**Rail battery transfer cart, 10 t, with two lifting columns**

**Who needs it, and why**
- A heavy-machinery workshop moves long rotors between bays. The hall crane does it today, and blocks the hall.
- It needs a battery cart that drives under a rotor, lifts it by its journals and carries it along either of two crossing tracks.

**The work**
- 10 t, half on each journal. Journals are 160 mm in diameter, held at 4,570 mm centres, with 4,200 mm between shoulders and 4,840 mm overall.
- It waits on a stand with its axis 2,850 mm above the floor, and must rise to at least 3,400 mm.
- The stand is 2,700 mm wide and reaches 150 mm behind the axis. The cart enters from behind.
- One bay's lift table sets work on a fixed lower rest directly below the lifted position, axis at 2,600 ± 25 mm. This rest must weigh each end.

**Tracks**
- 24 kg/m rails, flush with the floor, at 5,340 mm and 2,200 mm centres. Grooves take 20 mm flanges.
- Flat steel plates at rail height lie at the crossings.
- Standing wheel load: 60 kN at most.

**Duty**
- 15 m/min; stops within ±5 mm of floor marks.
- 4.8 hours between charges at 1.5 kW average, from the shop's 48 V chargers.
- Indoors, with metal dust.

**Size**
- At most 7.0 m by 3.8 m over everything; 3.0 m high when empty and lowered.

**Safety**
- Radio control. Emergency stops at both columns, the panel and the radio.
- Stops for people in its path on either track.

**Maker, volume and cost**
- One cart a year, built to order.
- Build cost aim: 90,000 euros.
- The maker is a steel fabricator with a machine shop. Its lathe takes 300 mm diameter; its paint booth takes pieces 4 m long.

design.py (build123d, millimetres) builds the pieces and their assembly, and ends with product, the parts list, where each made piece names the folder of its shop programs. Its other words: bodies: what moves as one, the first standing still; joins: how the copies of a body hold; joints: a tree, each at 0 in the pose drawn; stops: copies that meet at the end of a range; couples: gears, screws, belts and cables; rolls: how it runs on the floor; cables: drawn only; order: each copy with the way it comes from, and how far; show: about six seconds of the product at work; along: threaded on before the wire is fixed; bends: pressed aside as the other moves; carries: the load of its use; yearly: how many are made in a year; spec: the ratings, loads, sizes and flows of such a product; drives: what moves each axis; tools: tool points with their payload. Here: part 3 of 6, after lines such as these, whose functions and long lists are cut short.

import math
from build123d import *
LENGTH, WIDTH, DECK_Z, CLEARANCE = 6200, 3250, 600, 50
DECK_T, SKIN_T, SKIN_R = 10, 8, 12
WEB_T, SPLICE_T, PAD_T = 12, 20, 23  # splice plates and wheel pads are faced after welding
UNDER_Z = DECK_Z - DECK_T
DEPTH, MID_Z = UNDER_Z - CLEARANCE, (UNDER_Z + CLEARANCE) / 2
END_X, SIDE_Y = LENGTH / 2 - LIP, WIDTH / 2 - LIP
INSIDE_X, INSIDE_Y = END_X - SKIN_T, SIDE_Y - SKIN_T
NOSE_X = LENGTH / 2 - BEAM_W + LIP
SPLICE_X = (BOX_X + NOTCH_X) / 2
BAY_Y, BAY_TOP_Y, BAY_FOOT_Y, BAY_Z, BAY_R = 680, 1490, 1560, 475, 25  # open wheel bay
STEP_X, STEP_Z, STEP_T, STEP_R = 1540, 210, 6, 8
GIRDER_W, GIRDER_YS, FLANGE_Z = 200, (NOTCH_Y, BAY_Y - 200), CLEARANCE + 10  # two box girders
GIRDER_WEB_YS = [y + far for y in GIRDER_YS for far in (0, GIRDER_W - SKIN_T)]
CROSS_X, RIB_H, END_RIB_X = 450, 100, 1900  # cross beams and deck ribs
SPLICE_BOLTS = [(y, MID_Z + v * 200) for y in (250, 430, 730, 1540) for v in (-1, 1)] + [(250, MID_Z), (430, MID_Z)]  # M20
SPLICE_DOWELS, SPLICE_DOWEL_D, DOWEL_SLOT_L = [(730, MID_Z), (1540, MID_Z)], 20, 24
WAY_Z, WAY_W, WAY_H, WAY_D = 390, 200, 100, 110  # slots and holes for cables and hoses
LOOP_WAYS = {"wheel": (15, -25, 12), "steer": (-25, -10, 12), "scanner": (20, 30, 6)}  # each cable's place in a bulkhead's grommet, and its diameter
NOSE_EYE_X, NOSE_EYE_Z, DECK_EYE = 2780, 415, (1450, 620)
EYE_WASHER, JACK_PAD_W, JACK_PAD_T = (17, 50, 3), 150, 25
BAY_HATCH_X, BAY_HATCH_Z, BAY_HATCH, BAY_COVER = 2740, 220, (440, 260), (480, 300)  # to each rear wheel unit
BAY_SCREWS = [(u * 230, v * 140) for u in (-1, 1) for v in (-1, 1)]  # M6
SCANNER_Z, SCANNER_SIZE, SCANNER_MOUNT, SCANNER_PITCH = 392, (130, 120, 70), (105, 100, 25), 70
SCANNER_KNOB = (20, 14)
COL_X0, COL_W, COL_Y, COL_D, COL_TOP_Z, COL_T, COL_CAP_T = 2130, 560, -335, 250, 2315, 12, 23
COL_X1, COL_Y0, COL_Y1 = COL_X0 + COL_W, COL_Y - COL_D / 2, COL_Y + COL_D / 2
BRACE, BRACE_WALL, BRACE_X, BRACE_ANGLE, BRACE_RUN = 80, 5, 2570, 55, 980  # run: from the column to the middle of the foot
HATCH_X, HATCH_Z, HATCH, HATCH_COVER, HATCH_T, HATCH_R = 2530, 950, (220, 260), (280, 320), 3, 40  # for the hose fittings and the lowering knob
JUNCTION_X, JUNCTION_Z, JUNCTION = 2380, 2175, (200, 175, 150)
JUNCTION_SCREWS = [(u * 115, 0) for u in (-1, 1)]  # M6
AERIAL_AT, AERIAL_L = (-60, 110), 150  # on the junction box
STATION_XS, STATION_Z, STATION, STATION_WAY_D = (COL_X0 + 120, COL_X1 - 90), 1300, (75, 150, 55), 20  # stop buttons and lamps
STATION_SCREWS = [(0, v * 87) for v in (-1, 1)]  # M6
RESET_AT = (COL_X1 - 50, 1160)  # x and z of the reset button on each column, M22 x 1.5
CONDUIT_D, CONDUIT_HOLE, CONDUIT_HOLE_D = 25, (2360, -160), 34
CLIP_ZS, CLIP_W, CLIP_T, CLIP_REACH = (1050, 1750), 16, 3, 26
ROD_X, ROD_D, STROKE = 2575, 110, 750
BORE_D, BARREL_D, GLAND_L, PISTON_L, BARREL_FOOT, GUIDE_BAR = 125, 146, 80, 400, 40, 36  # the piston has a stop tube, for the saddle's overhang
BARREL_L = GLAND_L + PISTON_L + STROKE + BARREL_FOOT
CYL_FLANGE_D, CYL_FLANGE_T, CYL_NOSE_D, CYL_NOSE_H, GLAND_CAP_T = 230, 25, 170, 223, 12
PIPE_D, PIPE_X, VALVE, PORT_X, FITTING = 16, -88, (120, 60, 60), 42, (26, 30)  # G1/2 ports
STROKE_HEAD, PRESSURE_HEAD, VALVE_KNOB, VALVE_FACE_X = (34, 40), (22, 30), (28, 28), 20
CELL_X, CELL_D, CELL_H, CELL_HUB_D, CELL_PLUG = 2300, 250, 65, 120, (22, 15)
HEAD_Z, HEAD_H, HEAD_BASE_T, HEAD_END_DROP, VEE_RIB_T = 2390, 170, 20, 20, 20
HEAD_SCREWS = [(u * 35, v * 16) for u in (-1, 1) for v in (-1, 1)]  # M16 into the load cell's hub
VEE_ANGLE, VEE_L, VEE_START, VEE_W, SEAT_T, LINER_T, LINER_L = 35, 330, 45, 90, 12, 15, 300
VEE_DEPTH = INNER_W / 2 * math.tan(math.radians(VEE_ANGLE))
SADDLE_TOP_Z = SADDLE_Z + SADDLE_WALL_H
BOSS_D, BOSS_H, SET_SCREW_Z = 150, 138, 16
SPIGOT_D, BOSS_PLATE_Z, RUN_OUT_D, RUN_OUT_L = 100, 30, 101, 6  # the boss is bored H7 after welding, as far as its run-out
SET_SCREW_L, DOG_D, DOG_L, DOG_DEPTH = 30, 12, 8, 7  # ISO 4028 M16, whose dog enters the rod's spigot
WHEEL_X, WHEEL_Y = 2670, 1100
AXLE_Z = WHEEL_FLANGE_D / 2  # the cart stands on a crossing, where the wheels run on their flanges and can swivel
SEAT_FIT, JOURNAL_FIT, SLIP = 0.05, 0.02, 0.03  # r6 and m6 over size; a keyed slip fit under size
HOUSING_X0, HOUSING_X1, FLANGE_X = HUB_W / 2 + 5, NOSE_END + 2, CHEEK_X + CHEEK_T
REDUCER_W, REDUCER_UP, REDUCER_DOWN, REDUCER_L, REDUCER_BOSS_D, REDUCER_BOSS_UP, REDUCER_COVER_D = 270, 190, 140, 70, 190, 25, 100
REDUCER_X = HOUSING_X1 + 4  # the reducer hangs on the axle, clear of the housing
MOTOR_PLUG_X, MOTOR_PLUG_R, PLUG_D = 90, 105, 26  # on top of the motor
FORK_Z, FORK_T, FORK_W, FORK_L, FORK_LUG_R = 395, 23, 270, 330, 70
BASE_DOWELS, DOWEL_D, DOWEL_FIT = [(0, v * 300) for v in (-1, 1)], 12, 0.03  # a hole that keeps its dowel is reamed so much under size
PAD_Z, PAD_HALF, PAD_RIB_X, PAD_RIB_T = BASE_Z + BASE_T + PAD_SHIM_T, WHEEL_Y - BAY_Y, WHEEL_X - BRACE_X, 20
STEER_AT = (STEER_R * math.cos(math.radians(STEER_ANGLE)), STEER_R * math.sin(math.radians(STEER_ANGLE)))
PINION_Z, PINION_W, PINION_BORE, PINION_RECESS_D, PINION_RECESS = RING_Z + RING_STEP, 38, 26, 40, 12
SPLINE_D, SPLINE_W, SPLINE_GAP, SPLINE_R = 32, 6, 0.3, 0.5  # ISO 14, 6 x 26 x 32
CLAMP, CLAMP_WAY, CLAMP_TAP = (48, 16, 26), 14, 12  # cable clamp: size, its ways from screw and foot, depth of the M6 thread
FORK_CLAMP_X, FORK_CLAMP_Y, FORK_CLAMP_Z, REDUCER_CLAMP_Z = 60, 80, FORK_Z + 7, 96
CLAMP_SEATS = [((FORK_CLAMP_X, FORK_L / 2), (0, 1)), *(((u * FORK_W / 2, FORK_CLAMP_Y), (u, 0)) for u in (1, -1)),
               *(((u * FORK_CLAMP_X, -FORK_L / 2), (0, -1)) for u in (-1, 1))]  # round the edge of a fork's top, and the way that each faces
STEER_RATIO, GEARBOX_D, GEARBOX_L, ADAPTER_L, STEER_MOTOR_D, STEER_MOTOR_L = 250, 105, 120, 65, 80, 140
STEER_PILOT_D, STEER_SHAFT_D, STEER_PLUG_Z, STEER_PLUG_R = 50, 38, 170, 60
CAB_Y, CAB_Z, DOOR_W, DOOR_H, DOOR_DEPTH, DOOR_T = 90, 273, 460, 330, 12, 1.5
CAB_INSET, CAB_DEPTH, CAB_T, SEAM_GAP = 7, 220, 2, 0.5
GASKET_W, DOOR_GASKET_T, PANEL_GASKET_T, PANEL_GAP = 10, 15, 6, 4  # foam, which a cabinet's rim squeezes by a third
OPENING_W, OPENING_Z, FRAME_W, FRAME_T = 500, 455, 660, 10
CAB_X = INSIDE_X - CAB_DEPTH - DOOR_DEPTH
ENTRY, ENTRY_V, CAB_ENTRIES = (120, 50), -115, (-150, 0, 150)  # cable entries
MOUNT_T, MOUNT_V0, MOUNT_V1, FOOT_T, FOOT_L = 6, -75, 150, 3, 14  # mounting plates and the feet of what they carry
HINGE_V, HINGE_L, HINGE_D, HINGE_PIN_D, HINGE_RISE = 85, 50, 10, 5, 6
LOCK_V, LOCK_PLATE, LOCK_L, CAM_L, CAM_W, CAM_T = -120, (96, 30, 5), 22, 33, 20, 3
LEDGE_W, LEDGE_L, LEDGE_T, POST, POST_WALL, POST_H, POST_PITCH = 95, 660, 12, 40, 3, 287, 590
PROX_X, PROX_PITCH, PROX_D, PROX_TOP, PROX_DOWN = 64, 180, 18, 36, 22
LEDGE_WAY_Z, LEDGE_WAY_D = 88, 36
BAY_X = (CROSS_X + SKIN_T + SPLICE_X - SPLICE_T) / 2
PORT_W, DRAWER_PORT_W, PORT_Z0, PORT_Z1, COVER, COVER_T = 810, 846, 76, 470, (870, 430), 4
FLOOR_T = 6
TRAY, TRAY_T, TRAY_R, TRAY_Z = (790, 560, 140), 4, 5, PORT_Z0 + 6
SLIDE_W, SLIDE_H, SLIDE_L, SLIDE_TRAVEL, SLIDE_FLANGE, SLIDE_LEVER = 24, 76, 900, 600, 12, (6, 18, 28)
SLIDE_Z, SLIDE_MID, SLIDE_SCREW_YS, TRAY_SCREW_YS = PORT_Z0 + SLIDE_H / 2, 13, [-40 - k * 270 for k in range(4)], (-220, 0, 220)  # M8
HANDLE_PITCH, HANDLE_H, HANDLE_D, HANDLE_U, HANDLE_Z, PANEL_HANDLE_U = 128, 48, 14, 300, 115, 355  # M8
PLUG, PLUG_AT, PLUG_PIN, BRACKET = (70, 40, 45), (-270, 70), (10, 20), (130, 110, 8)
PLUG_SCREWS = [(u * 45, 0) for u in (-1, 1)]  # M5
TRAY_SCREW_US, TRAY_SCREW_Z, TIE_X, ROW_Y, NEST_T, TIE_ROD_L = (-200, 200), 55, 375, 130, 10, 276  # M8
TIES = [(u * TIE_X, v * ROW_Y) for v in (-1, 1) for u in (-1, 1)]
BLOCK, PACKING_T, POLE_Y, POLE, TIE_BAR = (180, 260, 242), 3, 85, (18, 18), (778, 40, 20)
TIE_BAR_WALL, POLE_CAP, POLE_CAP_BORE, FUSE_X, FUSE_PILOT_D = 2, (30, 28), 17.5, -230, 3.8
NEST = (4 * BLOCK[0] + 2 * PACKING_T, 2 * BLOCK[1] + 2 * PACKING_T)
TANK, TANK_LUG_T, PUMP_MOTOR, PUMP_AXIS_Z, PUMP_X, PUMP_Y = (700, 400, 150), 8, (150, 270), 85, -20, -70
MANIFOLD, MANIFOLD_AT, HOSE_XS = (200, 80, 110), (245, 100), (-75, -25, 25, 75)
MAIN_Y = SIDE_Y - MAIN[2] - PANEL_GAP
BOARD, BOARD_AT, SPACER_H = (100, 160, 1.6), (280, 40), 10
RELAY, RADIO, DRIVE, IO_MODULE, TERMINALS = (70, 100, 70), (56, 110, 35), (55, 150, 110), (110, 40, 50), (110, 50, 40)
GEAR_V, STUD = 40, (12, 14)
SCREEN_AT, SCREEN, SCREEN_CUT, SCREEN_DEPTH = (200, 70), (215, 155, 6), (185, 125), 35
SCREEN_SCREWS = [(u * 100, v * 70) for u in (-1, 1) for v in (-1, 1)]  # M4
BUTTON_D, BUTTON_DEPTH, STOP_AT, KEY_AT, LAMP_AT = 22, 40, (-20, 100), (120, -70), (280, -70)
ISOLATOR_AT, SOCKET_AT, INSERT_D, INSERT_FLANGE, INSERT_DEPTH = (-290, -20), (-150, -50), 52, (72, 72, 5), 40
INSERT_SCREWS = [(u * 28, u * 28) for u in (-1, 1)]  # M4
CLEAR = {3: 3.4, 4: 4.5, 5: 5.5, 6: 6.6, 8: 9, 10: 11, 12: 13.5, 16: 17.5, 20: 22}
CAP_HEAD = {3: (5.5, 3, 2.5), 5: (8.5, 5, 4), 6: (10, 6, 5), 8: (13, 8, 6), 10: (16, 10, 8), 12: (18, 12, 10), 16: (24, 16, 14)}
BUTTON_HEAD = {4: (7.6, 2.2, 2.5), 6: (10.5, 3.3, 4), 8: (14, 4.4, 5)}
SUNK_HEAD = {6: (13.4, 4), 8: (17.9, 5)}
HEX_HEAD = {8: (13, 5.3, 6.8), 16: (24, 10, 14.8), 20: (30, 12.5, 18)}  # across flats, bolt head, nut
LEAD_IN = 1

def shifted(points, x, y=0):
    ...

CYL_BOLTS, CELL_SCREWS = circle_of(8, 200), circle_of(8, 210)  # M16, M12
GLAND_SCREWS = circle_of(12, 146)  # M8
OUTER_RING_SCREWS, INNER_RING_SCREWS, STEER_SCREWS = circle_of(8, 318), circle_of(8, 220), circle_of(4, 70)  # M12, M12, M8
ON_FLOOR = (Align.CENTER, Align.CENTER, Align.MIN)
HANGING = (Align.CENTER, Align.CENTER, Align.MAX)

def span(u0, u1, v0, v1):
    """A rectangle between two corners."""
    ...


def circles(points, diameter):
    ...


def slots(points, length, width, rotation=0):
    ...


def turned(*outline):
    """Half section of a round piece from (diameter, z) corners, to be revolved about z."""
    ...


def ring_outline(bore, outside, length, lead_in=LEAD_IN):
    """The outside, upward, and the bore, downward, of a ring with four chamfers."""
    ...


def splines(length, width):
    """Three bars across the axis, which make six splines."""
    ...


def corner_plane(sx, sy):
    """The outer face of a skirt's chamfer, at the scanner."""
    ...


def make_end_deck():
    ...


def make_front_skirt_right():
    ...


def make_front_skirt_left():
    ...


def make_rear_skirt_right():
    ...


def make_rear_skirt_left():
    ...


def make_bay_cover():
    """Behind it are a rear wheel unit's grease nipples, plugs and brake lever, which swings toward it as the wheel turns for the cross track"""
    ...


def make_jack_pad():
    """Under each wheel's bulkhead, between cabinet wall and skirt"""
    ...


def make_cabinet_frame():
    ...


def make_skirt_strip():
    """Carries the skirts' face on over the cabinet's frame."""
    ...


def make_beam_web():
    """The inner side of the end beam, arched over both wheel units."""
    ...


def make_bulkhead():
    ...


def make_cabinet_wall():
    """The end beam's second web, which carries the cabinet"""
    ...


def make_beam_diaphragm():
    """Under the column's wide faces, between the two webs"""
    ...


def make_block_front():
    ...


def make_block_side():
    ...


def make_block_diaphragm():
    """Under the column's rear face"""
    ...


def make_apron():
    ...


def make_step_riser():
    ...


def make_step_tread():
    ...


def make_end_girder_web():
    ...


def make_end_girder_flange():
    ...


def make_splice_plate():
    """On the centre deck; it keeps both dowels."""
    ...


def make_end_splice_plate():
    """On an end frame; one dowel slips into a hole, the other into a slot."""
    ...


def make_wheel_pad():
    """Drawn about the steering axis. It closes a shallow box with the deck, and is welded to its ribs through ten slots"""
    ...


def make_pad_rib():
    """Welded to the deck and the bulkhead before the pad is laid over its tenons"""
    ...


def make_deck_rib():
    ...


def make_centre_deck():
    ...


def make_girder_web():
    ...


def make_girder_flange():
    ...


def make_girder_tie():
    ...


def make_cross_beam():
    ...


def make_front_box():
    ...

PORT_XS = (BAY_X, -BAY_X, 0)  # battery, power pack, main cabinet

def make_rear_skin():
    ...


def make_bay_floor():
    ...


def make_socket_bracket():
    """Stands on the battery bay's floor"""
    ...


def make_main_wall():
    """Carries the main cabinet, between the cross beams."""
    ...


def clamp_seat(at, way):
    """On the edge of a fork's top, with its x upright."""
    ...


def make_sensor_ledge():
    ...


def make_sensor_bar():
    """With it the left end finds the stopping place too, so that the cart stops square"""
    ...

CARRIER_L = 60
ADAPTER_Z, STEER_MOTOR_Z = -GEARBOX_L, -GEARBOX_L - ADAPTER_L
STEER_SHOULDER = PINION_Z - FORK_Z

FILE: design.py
STEER_SHAFT_TOP = STEER_SHOULDER + PINION_W - PINION_RECESS - 0.5


def make_steer_gearbox():
    with BuildPart() as p:
        revolve(turned((STEER_SHAFT_D + 0.1, 8), (STEER_PILOT_D - 1, 8), (STEER_PILOT_D - SLIP, 7.5), (STEER_PILOT_D - SLIP, 0), (GEARBOX_D, 0), (GEARBOX_D, -GEARBOX_L),
                       (14.2, -GEARBOX_L), (14.2, -20.2 - CARRIER_L), (60.2, -20.2 - CARRIER_L), (60.2, -19.8), (STEER_SHAFT_D + 0.1, -19.8)), Axis.Z)
        extrude(circles(STEER_SCREWS, 8), amount=-14, mode=Mode.SUBTRACT)
    return p.part


def make_steer_adapter():
    with BuildPart() as p:
        revolve(turned((30, 0), (GEARBOX_D - 6, 0), (GEARBOX_D - 6, 15 - ADAPTER_L), (GEARBOX_D + 4, 15 - ADAPTER_L), (GEARBOX_D + 4, -ADAPTER_L), (30, -ADAPTER_L)), Axis.Z)
    return p.part


def make_steer_motor():
    """Stator, with brake and absolute encoder in its lower end."""
    with BuildPart() as p:
        with BuildSketch():
            RectangleRounded(STEER_MOTOR_D, STEER_MOTOR_D, 18)
        extrude(amount=-STEER_MOTOR_L)
        extrude(Plane.XZ * circles([(0, STEER_PLUG_Z - FORK_Z - STEER_MOTOR_Z)], PLUG_D), amount=-STEER_PLUG_R)
        revolve(turned((0, 0), (14.1, 0), (14.1, -14.5), (41, -14.5), (41, -75.5), (14.1, -75.5), (14.1, -120.5), (0, -120.5)), Axis.Z, mode=Mode.SUBTRACT)
    return p.part


def make_steer_rotor():
    top = GEARBOX_L + ADAPTER_L - CARRIER_L
    with BuildPart() as p:
        revolve(turned((0, top), (14, top), (14, -15), (40, -15), (40, -75), (14, -75), (14, -120), (0, -120)), Axis.Z)
    return p.part


def make_steer_shaft():
    """Planet carrier and splined output shaft."""
    d = PINION_BORE - SLIP
    with BuildPart() as p:
        revolve(turned((0, 0.5 - CARRIER_L), (14.1, 0.5 - CARRIER_L), (14.1, -20 - CARRIER_L), (60, -20 - CARRIER_L), (60, -20), (STEER_SHAFT_D, -20), (STEER_SHAFT_D, STEER_SHOULDER), (d, STEER_SHOULDER), (d, STEER_SHAFT_TOP - 0.5),
                       (d - 1, STEER_SHAFT_TOP), (8, STEER_SHAFT_TOP), (8, STEER_SHAFT_TOP - 20), (0, STEER_SHAFT_TOP - 20)), Axis.Z)
        with BuildSketch(Plane.XY.offset(STEER_SHOULDER)):
            add(splines(SPLINE_D + 2 * SPLINE_R, SPLINE_W - 2 * SLIP))
            Circle(SPLINE_D / 2, mode=Mode.INTERSECT)
            Circle(d / 2 - 1, mode=Mode.SUBTRACT)
        extrude(amount=STEER_SHAFT_TOP - STEER_SHOULDER - LEAD_IN)
    return p.part


# ======== Bought: the lift's parts. The cylinder's z = 0 is the top of the column.
def make_cylinder_gland():
    """Head flange and long gland, whose wear bands run in the oil; with the piston's they take the saddle's overhang."""
    with BuildPart() as p:
        revolve(turned((ROD_D + 0.1, -GLAND_L), (BORE_D, -GLAND_L), (BORE_D, 0), (CYL_FLANGE_D, 0), (CYL_FLANGE_D, CYL_FLANGE_T), (CYL_NOSE_D, CYL_FLANGE_T),
                       (CYL_NOSE_D, CYL_NOSE_H), (ROD_D + 0.1, CYL_NOSE_H)), Axis.Z)
        extrude(circles(CYL_BOLTS, CLEAR[16]), amount=CYL_FLANGE_T, mode=Mode.SUBTRACT)
    return p.part


def make_gland_cap():
    """Holds the rod seal and the wiper, with the heads of its screws."""
    head_d, head_h, key = CAP_HEAD[8]
    with BuildPart() as p:
        outside, inside = ring_outline(ROD_D + 0.5, CYL_NOSE_D, GLAND_CAP_T)
        revolve(turned(*outside, *inside), Axis.Z)
        extrude(Plane.XY.offset(GLAND_CAP_T) * circles(GLAND_SCREWS, head_d), amount=head_h)
        with BuildSketch(Plane.XY.offset(GLAND_CAP_T + head_h)), Locations(*GLAND_SCREWS):
            RegularPolygon(key / 2, 6, major_radius=False)
        extrude(amount=-head_h / 2, mode=Mode.SUBTRACT)
    return p.part


def make_cylinder_barrel():
    """With the oil pipe to the rod side, and the hexagon bar that keeps the piston from turning."""
    floor = BARREL_FOOT - BARREL_L
    with BuildPart() as p:
        revolve(turned((0, -BARREL_L), (BARREL_D - 6, -BARREL_L), (BARREL_D, 3 - BARREL_L), (BARREL_D, 0), (BORE_D, 0), (BORE_D, floor), (0, floor)), Axis.Z)
        with BuildSketch(Plane.XY.offset(floor)):
            RegularPolygon(GUIDE_BAR / 2, 6, major_radius=False)
        extrude(amount=STROKE + PISTON_L)
        with Locations((PIPE_X + 5, 0, -GLAND_L), (PIPE_X + 5, 0, floor - BARREL_FOOT / 2)):
            Box(32, 24, 30)
        extrude(Plane.XY.offset(-GLAND_L) * circles([(PIPE_X, 0)], PIPE_D), amount=floor - BARREL_FOOT / 2 + GLAND_L)
    return p.part


ROD_TOP = SADDLE_TOP_Z - COL_TOP_Z


def make_piston_rod():
    """Piston with its seal, wear bands and stop tube, and the chromed rod of tempered 42CrMo4, fully out. Its spigot has a hole for the set screw on either side."""
    foot, shoulder, spigot = -GLAND_L - PISTON_L, ROD_TOP - BOSS_H - 0.5, SPIGOT_D - SLIP
    with BuildPart() as p:
        revolve(turned((0, foot), (BORE_D - 0.1, foot), (BORE_D - 0.1, -GLAND_L), (ROD_D, -GLAND_L), (ROD_D, shoulder - 2), (ROD_D - 2, shoulder), (spigot, shoulder),
                       (spigot, ROD_TOP - LEAD_IN), (spigot - 2 * LEAD_IN, ROD_TOP), (0, ROD_TOP)), Axis.Z)
        with BuildSketch(Plane.XY.offset(foot)):
            RegularPolygon(GUIDE_BAR / 2 + 0.1, 6, major_radius=False)
        extrude(amount=STROKE + PISTON_L + 10, mode=Mode.SUBTRACT)
        hole = extrude(Plane.XZ.offset(SPIGOT_D / 2) * circles([(0, ROD_TOP - BOSS_H + SET_SCREW_Z)], DOG_D + 0.2), amount=-DOG_DEPTH, mode=Mode.SUBTRACT)
        mirror(hole, about=Plane.XZ, mode=Mode.SUBTRACT)
    return p.part


def make_holding_valve():
    """Toward the hatch it has the knob that lets the load down without power."""
    with BuildPart() as p:
        Box(*VALVE, align=HANGING)
        extrude(Plane.XY.offset(-VALVE[2]) * circles([(-PORT_X, 0), (PORT_X, 0)], FITTING[0]), amount=-FITTING[1])
        extrude(Plane.XZ.offset(-VALVE[1] / 2) * circles([(-VALVE_FACE_X, -VALVE[2] / 2)], VALVE_KNOB[0]), amount=-VALVE_KNOB[1])
    return p.part


def make_sensor_head(d, length):
    """A round sensor and its plug, hanging from the face that it is screwed to."""
    with BuildPart() as p:
        revolve(turned((0, 0), (d, 0), (d, 15 - length), (15, 15 - length), (15, -length), (0, -length)), Axis.Z)
    return p.part


CELL_GRIP, CELL_SEAM_ZS = 52, (21, 42)


def make_load_cell():
    """Pancake cell: the rim is bolted down, the hub carries the head block."""
    top = HEAD_Z - COL_TOP_Z
    seams = [corner for z in CELL_SEAM_ZS for corner in ((CELL_D, z - 1), (CELL_D - 4, z), (CELL_D, z + 1))]
    with BuildPart() as p:
        revolve(turned((0, 3), (CELL_D - 70, 3), (CELL_D - 70, 0), (CELL_D, 0), *seams, (CELL_D, CELL_H - 3), (CELL_D - 6, CELL_H),
                       (CELL_HUB_D, CELL_H), (CELL_HUB_D, top), (0, top)), Axis.Z)
        extrude(Plane.XZ.offset(5 - CELL_D / 2) * circles([(0, CELL_H / 2 + 8)], CELL_PLUG[0]), amount=-5 - CELL_PLUG[1])
        extrude(circles(CELL_SCREWS, CLEAR[12]), amount=CELL_H, mode=Mode.SUBTRACT)
        extrude(Plane.XY.offset(CELL_GRIP) * circles(CELL_SCREWS, 20), amount=CELL_H, mode=Mode.SUBTRACT)
        extrude(Plane.XY.offset(top) * circles(HEAD_SCREWS, 16), amount=-32, mode=Mode.SUBTRACT)
    return p.part


def make_junction_box():
    with BuildPart() as p:
        Box(*JUNCTION, align=ON_FLOOR)
        fillet(p.edges().filter_by(Axis.Z), 5)
        with Locations((0, 0, CAB_T)):
            Box(*(size - 2 * CAB_T - 4 for size in JUNCTION), align=ON_FLOOR, mode=Mode.SUBTRACT)
        with BuildSketch():
            RectangleRounded(JUNCTION[0] + 56, 40, 5)
            add(circles(JUNCTION_SCREWS, CLEAR[6]), mode=Mode.SUBTRACT)
        extrude(amount=FOOT_T)
        extrude(Plane.XZ * circles([AERIAL_AT], 10), amount=-JUNCTION[1], mode=Mode.SUBTRACT)
    return p.part


def make_aerial():
    with BuildPart() as p:
        revolve(turned((0, -8), (10, -8), (10, 0), (22, 0), (18, 20), (9, 28), (7, AERIAL_L), (0, AERIAL_L)), Axis.Z)
    return p.part


def make_station_box():
    with BuildPart() as p:
        Box(*STATION, align=ON_FLOOR)
        fillet(p.edges().filter_by(Axis.Z), 6)
        with BuildSketch():
            RectangleRounded(30, STATION[1] + 46, 5)
            add(circles(STATION_SCREWS, CLEAR[6]), mode=Mode.SUBTRACT)
        extrude(amount=FOOT_T)
    return p.part


def make_station_head(neck, head, height):
    """A stop station's mushroom button or its lamp."""
    with BuildPart() as p:
        revolve(turned((0, 0), (neck, 0), (neck, 8), (head, 10), (head, height - 4), (head - 8, height), (0, height)), Axis.Z)
    return p.part


def make_threaded_unit(d, shank, head, height):
    """A screw plug or a tilt switch: its thread below z = 0, and a hexagon under its head."""
    with BuildPart() as p:
        revolve(turned((0, -shank), (d, -shank), (d, 0), (head - 4, 0), (head - 4, height), (0, height)), Axis.Z)
        extrude(hex_socket(head, 0), amount=6)
    return p.part

def make_conduit_clip():
    """One-hole saddle; its screw is on its +x side."""
    with BuildPart() as p:
        with BuildSketch(Plane.XZ):
            add(circles([(0, CONDUIT_D / 2)], CONDUIT_D + 2 * CLIP_T))
            add(span(0, CONDUIT_D / 2 + CLIP_T, 0, CONDUIT_D / 2))
            add(span(0, CLIP_REACH + CLIP_W / 2, 0, CLIP_T))
            add(circles([(0, CONDUIT_D / 2)], CONDUIT_D), mode=Mode.SUBTRACT)
            add(span(-CONDUIT_D, CONDUIT_D / 2, -CONDUIT_D, CONDUIT_D / 3), mode=Mode.SUBTRACT)
        extrude(amount=CLIP_W / 2, both=True)
        with Locations((CLIP_REACH, 0)):
            Hole(CLEAR[6] / 2)
    return p.part


# ======== Bought: battery and power pack
def make_battery_block():
    with BuildPart() as p:
        Box(*BLOCK, align=ON_FLOOR)
        fillet(p.edges().filter_by(Axis.Z), 8)
        extrude(Plane.XY.offset(BLOCK[2]) * circles([(0, -POLE_Y), (0, POLE_Y)], POLE[0]), amount=POLE[1])
    return p.part


def make_pole_cap():
    with BuildPart() as p:
        revolve(turned((POLE_CAP_BORE, 0), (POLE_CAP[0], 0), (POLE_CAP[0] - 6, POLE_CAP[1]), (12, POLE_CAP[1]), (12, POLE[1] + 2), (POLE_CAP_BORE, POLE[1] + 2)), Axis.Z)
    return p.part


PLUG_POLES = [(u * PLUG[0] / 4, 0) for u in (-1, 1)]


def make_connector(pins):
    """One half of the battery's connector, with its terminals on top. The half on the battery has sunk contacts."""
    with BuildPart() as p:
        Box(*PLUG, align=ON_FLOOR)
        chamfer(p.edges().group_by(Axis.Z)[-1], 3)
        with BuildSketch():
            RectangleRounded(PLUG[0] + 40, PLUG[1], 4)
            add(circles(PLUG_SCREWS, CLEAR[5]), mode=Mode.SUBTRACT)
        extrude(amount=FOOT_T)
        extrude(Plane.XZ * circles(shifted(PLUG_POLES, 0, PLUG[2] / 2), STUD[0] + 4), amount=-PLUG[1] / 2 - STUD[1])
        if pins:
            extrude(Plane.XY.offset(PLUG[2]) * circles(PLUG_POLES, PLUG_PIN[0]), amount=PLUG_PIN[1])
        else:
            extrude(Plane.XY.offset(PLUG[2]) * circles(PLUG_POLES, PLUG_PIN[0] + 0.1), amount=-PLUG_PIN[1] - 2, mode=Mode.SUBTRACT)
    return p.part


SLIDE_LUG = (20, 16, 3)  # length, height, and how far it reaches into the channel's web
SLIDE_BAR = (6, SLIDE_W - 5, SLIDE_H / 2 - SLIDE_FLANGE)  # from x, to x, half height


def slide_bar(play):
    """Section of the moving member; x = 0 is the tray's side."""
    x0, x1, half = SLIDE_BAR
    with BuildSketch(Plane.XZ, mode=Mode.PRIVATE) as s:
        add(span(x0 + play, x1 - play, play - half, half - play))
        add(span(0, x1 - play, 6 + play - half, half - 6 - play))
    return s.sketch


def make_slide_channel():
    """Fixed member, back along -y from the drawer's front; the ends of the groove in its web are the stops."""
    with BuildPart() as p:
        extrude(Plane.XZ.offset(2) * span(2, SLIDE_W, -SLIDE_H / 2, SLIDE_H / 2), amount=SLIDE_L - 2)
        extrude(slide_bar(0), amount=SLIDE_L, dir=(0, -1, 0), mode=Mode.SUBTRACT)
        groove = span(10 - SLIDE_L, 10 - SLIDE_L + SLIDE_LUG[0] + SLIDE_TRAVEL, -SLIDE_LUG[1] / 2 - 1, SLIDE_LUG[1] / 2 + 1)
        extrude(Plane.YZ.offset(SLIDE_BAR[1]) * groove, amount=SLIDE_LUG[2] + 0.5, mode=Mode.SUBTRACT)
        extrude(circles([(SLIDE_MID, y) for y in SLIDE_SCREW_YS], 8), amount=SLIDE_H, both=True, mode=Mode.SUBTRACT)
    return p.part


def make_slide_runner():
    """Moving member, with the lever that frees its lock at either end of the travel."""
    with BuildPart() as p:
        extrude(slide_bar(0.1), amount=SLIDE_L, dir=(0, -1, 0))
        extrude(Plane.YZ.offset(SLIDE_BAR[1] - 1) * span(10 - SLIDE_L, 10 - SLIDE_L + SLIDE_LUG[0], -SLIDE_LUG[1] / 2, SLIDE_LUG[1] / 2), amount=SLIDE_LUG[2] + 1)
        with Locations((SLIDE_MID - 0.2, SLIDE_LEVER[2] / 2, 0)):
            Box(SLIDE_LEVER[0], SLIDE_LEVER[2], SLIDE_LEVER[1])
        extrude(Plane.YZ * circles([(y - TRAY[1] / 2, 0) for y in TRAY_SCREW_YS], 8), amount=15, mode=Mode.SUBTRACT)
    return p.part


def make_handle():
    """Bow handle along x, tapped at both feet."""
    with BuildPart() as p:
        with BuildLine(Plane.XZ):
            FilletPolyline((-HANDLE_PITCH / 2, 0), (-HANDLE_PITCH / 2, HANDLE_H), (HANDLE_PITCH / 2, HANDLE_H), (HANDLE_PITCH / 2, 0), radius=20)
        with BuildSketch(), Locations((-HANDLE_PITCH / 2, 0)):
            Circle(HANDLE_D / 2)
        sweep()
        extrude(circles([(u * HANDLE_PITCH / 2, 0) for u in (-1, 1)], 8), amount=18, mode=Mode.SUBTRACT)
    return p.part


def make_battery_packing():
    """Lines the frame's window; its thickness is picked to suit the cases. Four strips, drawn as one"""
    with BuildPart() as p:
        with BuildSketch():
            RectangleRounded(*NEST, 5)
            RectangleRounded(*(size - 2 * PACKING_T for size in NEST), 5 - PACKING_T, mode=Mode.SUBTRACT)
        extrude(amount=NEST_T)
    return p.part


def make_tube_plug():
    """Ribbed insert for the tie bar's end; its ribs are drawn as one"""
    with BuildPart() as p:
        with BuildSketch():
            RectangleRounded(*TIE_BAR[1:], 2 * TIE_BAR_WALL)
        extrude(amount=3)
        with BuildSketch():
            RectangleRounded(*(size - 2 * TIE_BAR_WALL for size in TIE_BAR[1:]), TIE_BAR_WALL)
        extrude(amount=-8)
    return p.part


def make_oil_tank():
    """With its four lugs, filler breather and return filter."""
    with BuildPart() as p:
        Box(*TANK, align=ON_FLOOR)
        fillet(p.edges().filter_by(Axis.Z), 15)
        with Locations((0, 0, 3)):
            Box(TANK[0] - 16, TANK[1] - 16, TANK[2] - 9, align=ON_FLOOR, mode=Mode.SUBTRACT)
        with BuildSketch(Plane.XY.offset(NEST_T)):
            with Locations(*[(x - math.copysign(7, x), y) for x, y in TIES]):
                Rectangle(42, 50)
            add(circles(TIES, CLEAR[8]), mode=Mode.SUBTRACT)
        extrude(amount=TANK_LUG_T)
        extrude(Plane.XY.offset(TANK[2]) * circles([(-280, 130)], 60), amount=45)
        extrude(Plane.XY.offset(TANK[2]) * circles([(-140, 130)], 80), amount=90)
    return p.part


PUMP_STUDS, PUMP_BOX_Z = [(-190, 0), (-110, 0)], PUMP_AXIS_Z + PUMP_MOTOR[0] / 2 + 20


def make_pump_motor():
    """Lies along -x from its flange, on its foot."""
    d, length = PUMP_MOTOR
    with BuildPart() as p:
        with BuildSketch(Plane.YZ):
            with Locations((0, PUMP_AXIS_Z)):
                Circle(d / 2 - 8)
                with PolarLocations(d / 2 - 6, 20):
                    Rectangle(12, 4)
        extrude(amount=-length)
        extrude(span(30 - length, -30, -55, 55), amount=PUMP_AXIS_Z - 35)
        extrude(Plane.XY.offset(PUMP_BOX_Z) * span(-215, -85, -35, 35), amount=-45)
        extrude(Plane.XY.offset(PUMP_BOX_Z) * circles(PUMP_STUDS, STUD[0]), amount=STUD[1])
    return p.part


def make_gear_pump():
    """Bell housing with the coupling, the pump, and its pipes into the tank."""
    with BuildPart() as p:
        for d, length in ((140, 15), (90, 80)):
            extrude(Plane.YZ * circles([(0, PUMP_AXIS_Z)], d), amount=length)
        with BuildSketch(Plane.YZ.offset(80)):
            with Locations((0, PUMP_AXIS_Z)):
                RectangleRounded(85, 100, 20)
        extrude(amount=90)
        extrude(circles([(125, -25), (125, 25)], 22), amount=PUMP_AXIS_Z)
    return p.part


def make_valve_block():
    """Manifold with relief valve, lowering throttle and flow divider; the solenoid valve on top, the gauge toward the drawer's front, four hose ports behind."""
    with BuildPart() as p:
        Box(*MANIFOLD, align=ON_FLOOR)
        with Locations((0, 0, MANIFOLD[2])):
            Box(70, 46, 50, align=ON_FLOOR)
        extrude(Plane.YZ * circles([(0, MANIFOLD[2] + 26)], 44), amount=MANIFOLD[0] / 2, both=True)
        extrude(Plane.XZ.offset(MANIFOLD[1] / 2) * circles([(x, MANIFOLD[2] / 2) for x in HOSE_XS], FITTING[0]), amount=FITTING[1])
        extrude(Plane.XZ.offset(-MANIFOLD[1] / 2) * circles([(0, MANIFOLD[2] / 2)], 63), amount=-30)
    return p.part


# ======== Bought: electrics
def studs_of(size, poles):
    """Where a unit's terminals stand on its front: a row near the top and one near the bottom."""
    return [((k - (poles - 1) / 2) * size[0] / poles, v * (size[1] / 2 - 12)) for v in (1, -1) for k in range(poles)]


def make_switchgear(size, poles):
    """A case with a foot above and below, and its terminals or keyed sockets in front."""
    with BuildPart() as p:
        Box(*size, align=ON_FLOOR)
        chamfer(p.edges().group_by(Axis.Z)[-1], 2)
        with BuildSketch():
            RectangleRounded(min(size[0], 40), size[1] + 2 * FOOT_L, 3)
            add(circles([(0, v * (size[1] + FOOT_L) / 2) for v in (-1, 1)], CLEAR[5]), mode=Mode.SUBTRACT)
        extrude(amount=FOOT_T)
        extrude(Plane.XY.offset(size[2]) * circles(studs_of(size, poles), STUD[0]), amount=STUD[1])
    return p.part


def make_servo_drive():
    """Book-shaped, with a finned side."""
    with BuildPart() as p:
        add(make_switchgear(DRIVE, 2))
        with Locations((DRIVE[0] / 2, 0, DRIVE[2] / 2)):
            with Locations(*[(0, 0, k * 12) for k in range(-3, 4)]):
                Box(16, DRIVE[1], 7, mode=Mode.SUBTRACT)
    return p.part


def make_touch_screen():
    with BuildPart() as p:
        with BuildSketch():
            RectangleRounded(*SCREEN[:2], 5)
            add(circles(SCREEN_SCREWS, CLEAR[4]), mode=Mode.SUBTRACT)
        extrude(amount=SCREEN[2])
        Box(SCREEN_CUT[0] - 2, SCREEN_CUT[1] - 2, SCREEN_DEPTH, align=HANGING)
        with Locations((0, 0, SCREEN[2])):
            Box(154, 86, 2, mode=Mode.SUBTRACT)
    return p.part


def make_control_unit(head_d, head_h):
    """A 22 mm button, key switch or lamp: bezel and head in front, thread and contacts behind."""
    with BuildPart() as p:
        revolve(turned((0, -BUTTON_DEPTH), (BUTTON_D - 3, -BUTTON_DEPTH), (BUTTON_D - 3, -16), (BUTTON_D, -16), (BUTTON_D, 0), (30, 0), (30, 8), (head_d, 10),
                       (head_d, head_h - 4), (head_d - 8, head_h), (0, head_h)), Axis.Z)
    return p.part


def make_panel_insert(handle):
    """Flanged unit for a round hole: the isolator has a handle, the charging socket a cap."""
    with BuildPart() as p:
        with BuildSketch():
            RectangleRounded(*INSERT_FLANGE[:2], 6)
            add(circles(INSERT_SCREWS, CLEAR[4]), mode=Mode.SUBTRACT)
        extrude(amount=INSERT_FLANGE[2])
        extrude(circles([(0, 0)], INSERT_D), amount=-INSERT_DEPTH)
        extrude(circles([(0, 0)], INSERT_D), amount=12 if handle else 24)
        if handle:
            extrude(slots([(0, 0)], 60, 14), amount=30)
    return p.part


def make_scanner():
    with BuildPart() as p:
        Box(*SCANNER_SIZE, align=ON_FLOOR)
        fillet(p.edges(), 5)
        extrude(Plane.XZ * circles([(0, SCANNER_SIZE[2] / 2)], SCANNER_KNOB[0]), amount=-SCANNER_SIZE[1] / 2 - SCANNER_KNOB[1])
        extrude(circles([(0, -SCANNER_PITCH / 2), (0, SCANNER_PITCH / 2)], 8), amount=16, mode=Mode.SUBTRACT)
    return p.part


def make_proximity_switch():
    """With its lock nut and angled plug; z = 0 is the top of the ledge."""
    with BuildPart() as p:
        revolve(turned((0, -PROX_DOWN), (PROX_D, -PROX_DOWN), (PROX_D, 18), (22, 18), (22, PROX_TOP - 4), (16, PROX_TOP), (0, PROX_TOP)), Axis.Z)
        with BuildSketch():
            RegularPolygon(12, 6, major_radius=False)
        extrude(amount=5)
        extrude(Plane.XZ * circles([(0, LEDGE_WAY_Z - CLEARANCE - LEDGE_T)], 12), amount=20)
    return p.part


def make_gasket(width, height, thickness):
    """For a cabinet of this size, whose rim meets its middle. Four strips, drawn as one and unsqueezed"""
    with BuildPart() as p:
        with BuildSketch():
            Rectangle(width - CAB_T + GASKET_W, height - CAB_T + GASKET_W)
            Rectangle(width - CAB_T - GASKET_W, height - CAB_T - GASKET_W, mode=Mode.SUBTRACT)
        extrude(amount=thickness)
    return p.part


def make_entry_grommet():
    """Its membrane is pierced for each cable and closes round it; the piercings are not drawn"""
    with BuildPart() as p:
        extrude(slots([(0, 0)], ENTRY[0] + 10, ENTRY[1] + 10), amount=3)
        extrude(slots([(0, 0)], *ENTRY), amount=-CAB_T - WEB_T - 1)
        extrude(Plane.XY.offset(1) * slots([(0, 0)], ENTRY[0] - 6, ENTRY[1] - 6), amount=-20, mode=Mode.SUBTRACT)
    return p.part


def make_deck_grommet():
    with BuildPart() as p:
        revolve(turned((CONDUIT_D, -DECK_T - 2), (CONDUIT_HOLE_D, -DECK_T - 2), (CONDUIT_HOLE_D, 0), (CONDUIT_HOLE_D + 14, 0), (CONDUIT_HOLE_D + 2, 14), (CONDUIT_D, 14)), Axis.Z)
    return p.part


def make_loop_grommet():
    """Split, so that plugs pass; it grips the three cables that go to a wheel bay."""
    with BuildPart() as p:
        revolve(turned((0, -3), (WAY_D + 4, -3), (WAY_D + 4, 0), (WAY_D, 0), (WAY_D, WEB_T), (WAY_D + 4, WEB_T), (WAY_D + 4, WEB_T + 3), (0, WEB_T + 3)), Axis.Z)
        for u, v, d in LOOP_WAYS.values():
            extrude(circles([(u, v)], d), amount=2 * WEB_T, both=True, mode=Mode.SUBTRACT)
    return p.part


def make_cable_clamp():
    """Its two halves are drawn as one"""
    with BuildPart() as p:
        Box(*CLAMP, align=ON_FLOOR)
        Hole(CLEAR[6] / 2)
        extrude(Plane.XZ * circles([(u * CLAMP_WAY, CLAMP_WAY) for u in (-1, 1)], LOOP_WAYS["wheel"][2]), amount=CLAMP[1], both=True, mode=Mode.SUBTRACT)
    return p.part


# ======== Bought: hardware
def make_hinge_leaf():
    """On the cabinet's side, cranked over the door's edge: two knuckles, along x."""
    with BuildPart() as p:
        extrude(Plane.YZ * circles([(0, 0)], HINGE_D), amount=HINGE_L / 2, both=True)
        with BuildSketch(Plane.YZ):
            add(span(-HINGE_RISE - CAB_INSET, 3 - HINGE_RISE - CAB_INSET, -DOOR_DEPTH - 34, -DOOR_DEPTH - 7))
            add(span(-HINGE_RISE - CAB_INSET, 4 - HINGE_RISE, -DOOR_DEPTH - 10, -DOOR_DEPTH - 7))
            add(span(1 - HINGE_RISE, 4 - HINGE_RISE, -DOOR_DEPTH - 10, -1))
        extrude(amount=HINGE_L / 2, both=True)
        extrude(Plane.YZ * span(-HINGE_D, HINGE_D, 1 - DOOR_DEPTH, HINGE_D), amount=HINGE_L / 4 + 0.3, both=True, mode=Mode.SUBTRACT)
        extrude(Plane.YZ * circles([(0, 0)], HINGE_PIN_D - DOWEL_FIT), amount=HINGE_L / 2, both=True, mode=Mode.SUBTRACT)
    return p.part


def make_hinge_flap():
    with BuildPart() as p:
        with BuildSketch(Plane.YZ):
            Circle(HINGE_D / 2)
            add(span(-HINGE_RISE, 3 - HINGE_RISE, 3 - DOOR_DEPTH, -1))
            Circle(HINGE_PIN_D / 2 + 0.05, mode=Mode.SUBTRACT)
        extrude(amount=HINGE_L / 4, both=True)
    return p.part


def make_lock_case():
    with BuildPart() as p:
        extrude(slots([(0, 0)], *LOCK_PLATE[:2]), amount=LOCK_PLATE[2])
        revolve(turned((0, 0), (BUTTON_D, 0), (BUTTON_D, -LOCK_L), (0, -LOCK_L)), Axis.Z)
        revolve(turned((0, LOCK_PLATE[2]), (18.1, LOCK_PLATE[2]), (18.1, 0), (14.1, 0), (14.1, -LOCK_L), (0, -LOCK_L)), Axis.Z, mode=Mode.SUBTRACT)
    return p.part


CAM_Z = -LOCK_L - 0.2


def make_lock_spindle():
    with BuildPart() as p:
        revolve(turned((0, LOCK_PLATE[2] + 2), (18, LOCK_PLATE[2] + 2), (18, 0.1), (14, 0.1), (14, CAM_Z), (0, CAM_Z)), Axis.Z)
        with Locations((0, 0, CAM_Z)):
            Box(8, 8, CAM_T - 0.3, align=HANGING)
        extrude(Plane.XY.offset(CAM_Z - CAM_T) * circles([(0, 0)], 5), amount=12, mode=Mode.SUBTRACT)
        with Locations((0, 0, LOCK_PLATE[2] + 2)):
            Box(2, 10, 8, mode=Mode.SUBTRACT)
    return p.part


def make_eye_bolt(d, outside, bore, shank):
    """DIN 580; the ring stands in its own xz plane."""
    with BuildPart() as p:
        revolve(turned((0, -shank), (d, -shank), (d, 0), (bore, 0), (bore, d / 4), (d, d * 0.8), (0, d * 0.8)), Axis.Z)
        with Locations(Pos(0, 0, outside / 2) * Rot(90, 0, 0)):
            Torus((outside + bore) / 4, (outside - bore) / 4 - 0.5)
    return p.part


def hex_socket(across_flats, z):
    with BuildSketch(Plane.XY.offset(z), mode=Mode.PRIVATE) as s:
        RegularPolygon(across_flats / 2, 6, major_radius=False)
    return s.sketch


def make_cap_screw(d, length):
    head_d, head_h, key = CAP_HEAD[d]
    with BuildPart() as p:
        revolve(turned((0, -length), (d, -length), (d, 0), (head_d, 0), (head_d, head_h), (0, head_h)), Axis.Z)
        extrude(hex_socket(key, head_h), amount=-head_h / 2, mode=Mode.SUBTRACT)
    return p.part


def make_button_screw(d, length):
    head_d, head_h, key = BUTTON_HEAD[d]
    with BuildPart() as p:
        revolve(turned((0, -length), (d, -length), (d, 0), (head_d, 0), (head_d, head_h / 6), (head_d * 0.8, head_h * 0.6), (head_d / 2, head_h), (0, head_h)), Axis.Z)
        extrude(hex_socket(key, head_h), amount=-head_h / 2, mode=Mode.SUBTRACT)
    return p.part


def make_tapping_screw(d, length, head_d, head_h):
    with BuildPart() as p:
        revolve(turned((0, -length), (d, d - length), (d, 0), (head_d, 0), (head_d, head_h / 2), (head_d / 2, head_h), (0, head_h)), Axis.Z)
    return p.part


def make_sunk_screw(d, length):
    head_d, key = SUNK_HEAD[d]
    with BuildPart() as p:
        revolve(turned((0, -length), (d, -length), (d, (d - head_d) / 2), (head_d, 0), (0, 0)), Axis.Z)
        extrude(hex_socket(key, 0), amount=-d / 3, mode=Mode.SUBTRACT)
    return p.part


def make_set_screw(d, length):
    with BuildPart() as p:
        revolve(turned((0, -length), (DOG_D, -length), (DOG_D, DOG_L - length), (d, DOG_L - length), (d, 0), (0, 0)), Axis.Z)
        extrude(hex_socket(d / 2, 0), amount=-d / 3, mode=Mode.SUBTRACT)
    return p.part


def make_hex_bolt(d, length):
    with BuildPart() as p:
        Cylinder(d / 2, length, align=HANGING)
        extrude(hex_socket(HEX_HEAD[d][0], 0), amount=HEX_HEAD[d][1])
    return p.part


def make_nut(d, across_flats, height):
    with BuildPart() as p:
        extrude(hex_socket(across_flats, 0), amount=height)
        Hole(d / 2)
    return p.part


def make_washer(bore, outside, thickness):
    with BuildPart() as p:
        revolve(turned((bore, 0), (outside, 0), (outside, thickness), (bore, thickness)), Axis.Z)
    return p.part


def make_tie_rod():
    with BuildPart() as p:
        Cylinder(4, TIE_ROD_L, align=HANGING)
    return p.part


def make_dowel(d, length):
    with BuildPart() as p:
        Cylinder(d / 2, length, align=ON_FLOOR)
        chamfer(p.edges().filter_by(GeomType.CIRCLE), d / 10)
    return p.part


def make_board_spacer():
    with BuildPart() as p:
        extrude(hex_socket(5.5, 0), amount=SPACER_H)
        Cylinder(1.5, 5, align=HANGING)
        extrude(Plane.XY.offset(SPACER_H) * circles([(0, 0)], 3), amount=-7, mode=Mode.SUBTRACT)
    return p.part


# ======== Places
def across(x, y=0, z=0):
    """A plate drawn in (y, z), from x toward +x."""
    return Pos(x, y, z) * Plane.YZ.location


def along(y, x=0, z=0):
    """A plate drawn in (x, z), from y toward -y."""
    return Pos(x, y, z) * Plane.XZ.location


def turned_over(place, thickness, normal=(1, 0, 0)):
    """The mirror image of a flat piece is the same piece turned over."""
    plane, n = Plane(place), Vector(normal)
    image = lambda v: v - n * 2 * v.dot(n)
    return Plane(image(plane.origin + plane.z_dir * thickness), x_dir=image(plane.x_dir), z_dir=-image(plane.z_dir)).location


def both_ends(thickness, *places):
    """The places in the right half, then their mirror images in the left one."""
    return [*places, *(turned_over(place, thickness) for place in places)]


def within(frames, *places):
    return [frame * place for frame in frames for place in places]


def pattern(points, z=0):
    return [Pos(u, v, z) for u, v in points]


OVER = Rot(180, 0, 0)
FLIP = Pos(0, 0, MID_Z) * Rot(0, 180, 0) * Pos(0, 0, -MID_Z)  # takes a splice plate to the other end, with its faced side still to the joint
ENDS = (1, -1)  # right, left
CORNERS = [(sx, sy) for sx in ENDS for sy in (-1, 1)]  # front right, rear right, front left, rear left
COLUMNS = [Pos(0, COL_Y, 0) * Rot(0, 0, 0 if sx > 0 else 180) for sx in ENDS]
CYLINDERS = within(COLUMNS, Pos(ROD_X, 0, COL_TOP_Z))
CELLS = [Pos(sx * CELL_X, COL_Y, COL_TOP_Z) for sx in ENDS]
VALVES = [Pos(sx * ROD_X, COL_Y, COL_TOP_Z - BARREL_L) for sx in ENDS]
BOSSES = [Pos(sx * ROD_X, COL_Y, SADDLE_TOP_Z - BOSS_H) for sx in ENDS]
VEE_SEATS = within(COLUMNS, *[Pos(COL_X0 + VEE_L / 2, 0, HEAD_Z + HEAD_H - VEE_DEPTH) * Rot(0, 0, turn) * Rot(VEE_ANGLE, 0, 0) * Pos(0, VEE_START + VEE_W / 2, 0) for turn in (0, 180)])
BRACES = [Plane((sx * BRACE_X, COL_Y1 + BRACE_RUN, DECK_Z), x_dir=(0, math.sin(math.radians(BRACE_ANGLE)), math.cos(math.radians(BRACE_ANGLE))),
                z_dir=(0, -math.cos(math.radians(BRACE_ANGLE)), math.sin(math.radians(BRACE_ANGLE)))).location for sx in ENDS]
PADS = [Pos(sx * WHEEL_X, sy * WHEEL_Y, PAD_Z) * Rot(0, 0, 0 if sx > 0 else 180) for sx, sy in CORNERS]
UNIT_TURNS = (0, 180, 180, 180)  # both rear units have their grease nipples toward the hatch
UNITS = [Pos(sx * WHEEL_X, sy * WHEEL_Y, 0) * Rot(0, 0, turn) for (sx, sy), turn in zip(CORNERS, UNIT_TURNS)]
SET_TURNS = (0, 180, 0, 180)  # the rear wheel sets lie the other way round in their forks, so that steering swings their brake levers to the hatch
AXLES = [unit * Rot(0, 0, turn) * Pos(0, 0, AXLE_Z) * Rot(0, 90, 0) for unit, turn in zip(UNITS, SET_TURNS)]
AXLE_SIDES = within([axle * Rot(0, 0, turn) for axle, turn in zip(AXLES, SET_TURNS)], Pos(), Rot(0, 180, 0))  # both grease nipples point away from the steering gearmotor
MOTORS, REDUCER_SIDES = within(AXLES, Pos(0, 0, HOUSING_X1)), within(AXLES, OVER)
REDUCERS = within(REDUCER_SIDES, Pos(0, 0, REDUCER_X))
STEERS = within(UNITS, Pos(*STEER_AT, FORK_Z))
FRONT_LEFT = CORNERS.index((-1, -1))  # its gearmotor stands away from the bulkhead: that cable runs by a clamp on the reducer, to a plug that is turned to meet it
STEER_MOTORS = [steer * Pos(0, 0, STEER_MOTOR_Z) * Rot(0, 0, 90 if k == FRONT_LEFT else 0) for k, steer in enumerate(STEERS)]
SEATS_USED = ((0, 1), (0, 2), (3, 4), (0, 2))
UNIT_CLAMPS = [[unit * Pos(0, 0, FORK_Z) * clamp_seat(*CLAMP_SEATS[n]).location for n in used] for unit, used in zip(UNITS, SEATS_USED)]
UNIT_CLAMPS[FRONT_LEFT].append(REDUCERS[FRONT_LEFT] * Pos(AXLE_Z - REDUCER_CLAMP_Z, 0, REDUCER_L))
CLAMPS = [place for places in UNIT_CLAMPS for place in places]
SCANNERS = [corner_plane(sx, sy).location for sx, sy in CORNERS]
SPLICES = [Plane((sx * SPLICE_X, y, z), z_dir=(sx, 0, 0)).location for sx in ENDS for y, z in SPLICE_BOLTS]
EYES = [Plane((sx * NOSE_EYE_X, sy * SIDE_Y, NOSE_EYE_Z), x_dir=(0, 0, 1), z_dir=(0, sy, 0)).location for sx, sy in CORNERS]
CABINETS = [Plane((sx * CAB_X, CAB_Y, CAB_Z), x_dir=(0, sx, 0), z_dir=(sx, 0, 0)).location for sx in ENDS]
DRIVE_PLATES = within(CABINETS, Pos(0, 0, CAB_T + MOUNT_T))
HINGES = within(CABINETS, *[Pos(-DOOR_W / 2 - HINGE_RISE, v * HINGE_V, CAB_DEPTH + DOOR_DEPTH) * Rot(0, 0, 90) for v in (-1, 1)])
LOCKS = within(CABINETS, Pos(0, LOCK_V, CAB_DEPTH + DOOR_DEPTH))
LEDGE, BAR = Pos(INSIDE_X + FRAME_T, CAB_Y, CLEARANCE), Pos(-CAB_X, CAB_Y, CLEARANCE) * Rot(0, 0, 180)
rearward = lambda x, y, z: Plane((x, y, z), x_dir=(-1, 0, 0), z_dir=(0, 1, 0)).location
HATCHES = [rearward(sx * HATCH_X, COL_Y1, HATCH_Z) for sx in ENDS]
JUNCTION_PLACE = rearward(JUNCTION_X, COL_Y1, JUNCTION_Z)
STATIONS = [rearward(sx * x, COL_Y1, STATION_Z) for sx in ENDS for x in STATION_XS]
RESETS = [rearward(sx * RESET_AT[0], COL_Y1, RESET_AT[1]) for sx in ENDS]
CLIPS = [rearward(sx * CONDUIT_HOLE[0], COL_Y1, z) * Rot(0, 0, 0 if sx > 0 else 180) for sx in ENDS for z in CLIP_ZS]
BAY_HATCHES = [rearward(sx * BAY_HATCH_X, SIDE_Y, BAY_HATCH_Z) for sx in ENDS]
PORTS = [rearward(x, SIDE_Y, CAB_Z) for x in PORT_XS]
PANEL = PORTS[2] * Pos(0, 0, COVER_T)
MAIN_BACK = rearward(0, MAIN_Y, CAB_Z)
MAIN_PLATE = MAIN_BACK * Pos(0, 0, CAB_T + MOUNT_T)
BOARD_PLACE = MAIN_PLATE * Pos(*BOARD_AT, SPACER_H)
TRAYS = [Pos(x, SIDE_Y - TRAY[1] / 2, TRAY_Z) for x in PORT_XS[:2]]
BATTERY, PACK = within(TRAYS, Pos(0, 0, TRAY_T))
SLIDES = [Pos(x, SIDE_Y, SLIDE_Z) * Rot(0, turn, 0) * Pos(TRAY[0] / 2, 0, 0) for x in PORT_XS[:2] for turn in (0, 180)]
BATTERY_PLUG = TRAYS[0] * along(-TRAY[1] / 2, *PLUG_AT)
BATTERY_SOCKET = BATTERY_PLUG * Pos(0, 0, 2 * PLUG[2] + 1) * Rot(0, 180, 0)
MAIN_FUSE = BATTERY * Pos(FUSE_X, -ROW_Y, BLOCK[2] + TIE_BAR[2]) * Rot(0, 0, 90)
BLOCK_XS = [(k - 1.5) * BLOCK[0] for k in range(4)]
BLOCKS = within([BATTERY], *pattern([(x, v * ROW_Y) for v in (-1, 1) for x in BLOCK_XS]))
PUMP, MANIFOLD_PLACE = PACK * Pos(PUMP_X, PUMP_Y, TANK[2]), PACK * Pos(*MANIFOLD_AT, TANK[2])


def laid(piece, places):
    return [place * piece for place in places]


if __name__ == "__main__":
    assembly = Compound(children=[
        *laid(make_centre_deck(), [Pos(0, 0, UNDER_Z)]),  # Centre deck
        *laid(make_girder_web(), [along(y + SKIN_T) for y in GIRDER_WEB_YS]),  # Girder web
        *laid(make_girder_flange(), [Pos(0, y, FLANGE_Z) for y in GIRDER_YS]),  # Girder flange
        *laid(make_girder_tie(), both_ends(SKIN_T, across(CROSS_X))),  # Girder tie
        *laid(make_cross_beam(), both_ends(SKIN_T, across(CROSS_X))),  # Cross beam
        *laid(make_front_box(), [Pos(0, 0, CLEARANCE)]),  # Front box
        *laid(make_rear_skin(), [along(SIDE_Y)]),  # Rear skin
        *laid(make_bay_floor(), both_ends(FLOOR_T, Pos(0, 0, PORT_Z0 - FLOOR_T))),  # Bay floor
        *laid(make_main_wall(), [along(MAIN_Y)]),  # Main wall
        *laid(make_socket_bracket(), [BATTERY_SOCKET * Pos(0, PORT_Z0 - TRAY_Z - PLUG_AT[1], -BRACKET[2])]),  # Socket bracket
        *laid(make_splice_plate(), within([Pos(), FLIP], across(SPLICE_X - SPLICE_T))),  # Splice plate
        *laid(make_end_splice_plate(), within([FLIP, Pos()], across(-SPLICE_X - SPLICE_T))),  # End splice plate
        *laid(make_deck_rib(), both_ends(SKIN_T, across(BAY_X), across(END_RIB_X))),  # Deck rib
        *laid(make_hex_bolt(20, 65), within(SPLICES, Pos(0, 0, SPLICE_T))),  # Splice bolt
        *laid(make_nut(20, *HEX_HEAD[20][::2]), within(SPLICES, OVER * Pos(0, 0, SPLICE_T))),  # Splice nut
        *laid(make_dowel(SPLICE_DOWEL_D, 2 * SPLICE_T), [across(sx * SPLICE_X - SPLICE_T, y, z) for sx in ENDS for y, z in SPLICE_DOWELS]),  # Splice dowel
        *laid(make_end_deck(), both_ends(DECK_T, Pos(0, 0, UNDER_Z))),  # End deck
        *laid(make_beam_web(), both_ends(WEB_T, across(NOSE_X))),  # Beam web
        *laid(make_bulkhead(), both_ends(WEB_T, along(WEB_T - BAY_Y), along(BAY_Y))),  # Bulkhead
        *laid(make_cabinet_wall(), both_ends(WEB_T, across(CAB_X - WEB_T))),  # Cabinet wall
        *laid(make_beam_diaphragm(), both_ends(WEB_T, along(COL_Y0 + WEB_T), along(COL_Y1))),  # Beam diaphragm
        *laid(make_block_front(), both_ends(WEB_T, along(COL_Y0 + WEB_T))),  # Block front
        *laid(make_block_side(), both_ends(WEB_T, across(COL_X0))),  # Block side
        *laid(make_block_diaphragm(), both_ends(WEB_T, along(COL_Y1))),  # Block diaphragm
        *laid(make_end_girder_web(), both_ends(SKIN_T, *[along(y + SKIN_T) for y in GIRDER_WEB_YS])),  # End girder web
        *laid(make_end_girder_flange(), both_ends(WEB_T, *[Pos(0, y, FLANGE_Z) for y in GIRDER_YS])),  # End girder flange
        *laid(make_pad_rib(), both_ends(PAD_RIB_T, *[across(WHEEL_X + u * PAD_RIB_X - PAD_RIB_T / 2, y) for y in (-WHEEL_Y, WHEEL_Y) for u in (-1, 1)])),  # Pad rib
        *laid(make_wheel_pad(), PADS),  # Wheel pad

        *laid(make_jack_pad(), both_ends(JACK_PAD_T, *[Pos(0, y, CLEARANCE) for y in (WEB_T - BAY_Y, BAY_Y - WEB_T - JACK_PAD_W)])),  # Jack pad
        *laid(make_front_skirt_right(), [Pos()]),  # Front skirt right
        *laid(make_front_skirt_left(), [Pos()]),  # Front skirt left
        *laid(make_rear_skirt_right(), [Pos()]),  # Rear skirt right
        *laid(make_rear_skirt_left(), [Pos()]),  # Rear skirt left
        *laid(make_bay_cover(), BAY_HATCHES),  # Bay cover
        *laid(make_button_screw(6, 12), within(BAY_HATCHES, *pattern(BAY_SCREWS, HATCH_T))),  # Bay screw
        *laid(make_cabinet_frame(), both_ends(FRAME_T, across(INSIDE_X, CAB_Y))),  # Cabinet frame
        *laid(make_skirt_strip(), both_ends(SKIN_T, across(INSIDE_X, CAB_Y))),  # Skirt strip
        *laid(make_apron(), both_ends(DEPTH, Pos(0, 0, CLEARANCE))),  # Apron
        *laid(make_step_riser(), both_ends(STEP_Z - STEP_T - CLEARANCE, Pos(0, 0, CLEARANCE))),  # Step riser
        *laid(make_step_tread(), both_ends(STEP_T, Pos(0, 0, STEP_Z - STEP_T))),  # Step tread
        *laid(make_sensor_ledge(), [LEDGE]),  # Sensor ledge
        *laid(make_sensor_bar(), [BAR]),  # Sensor bar
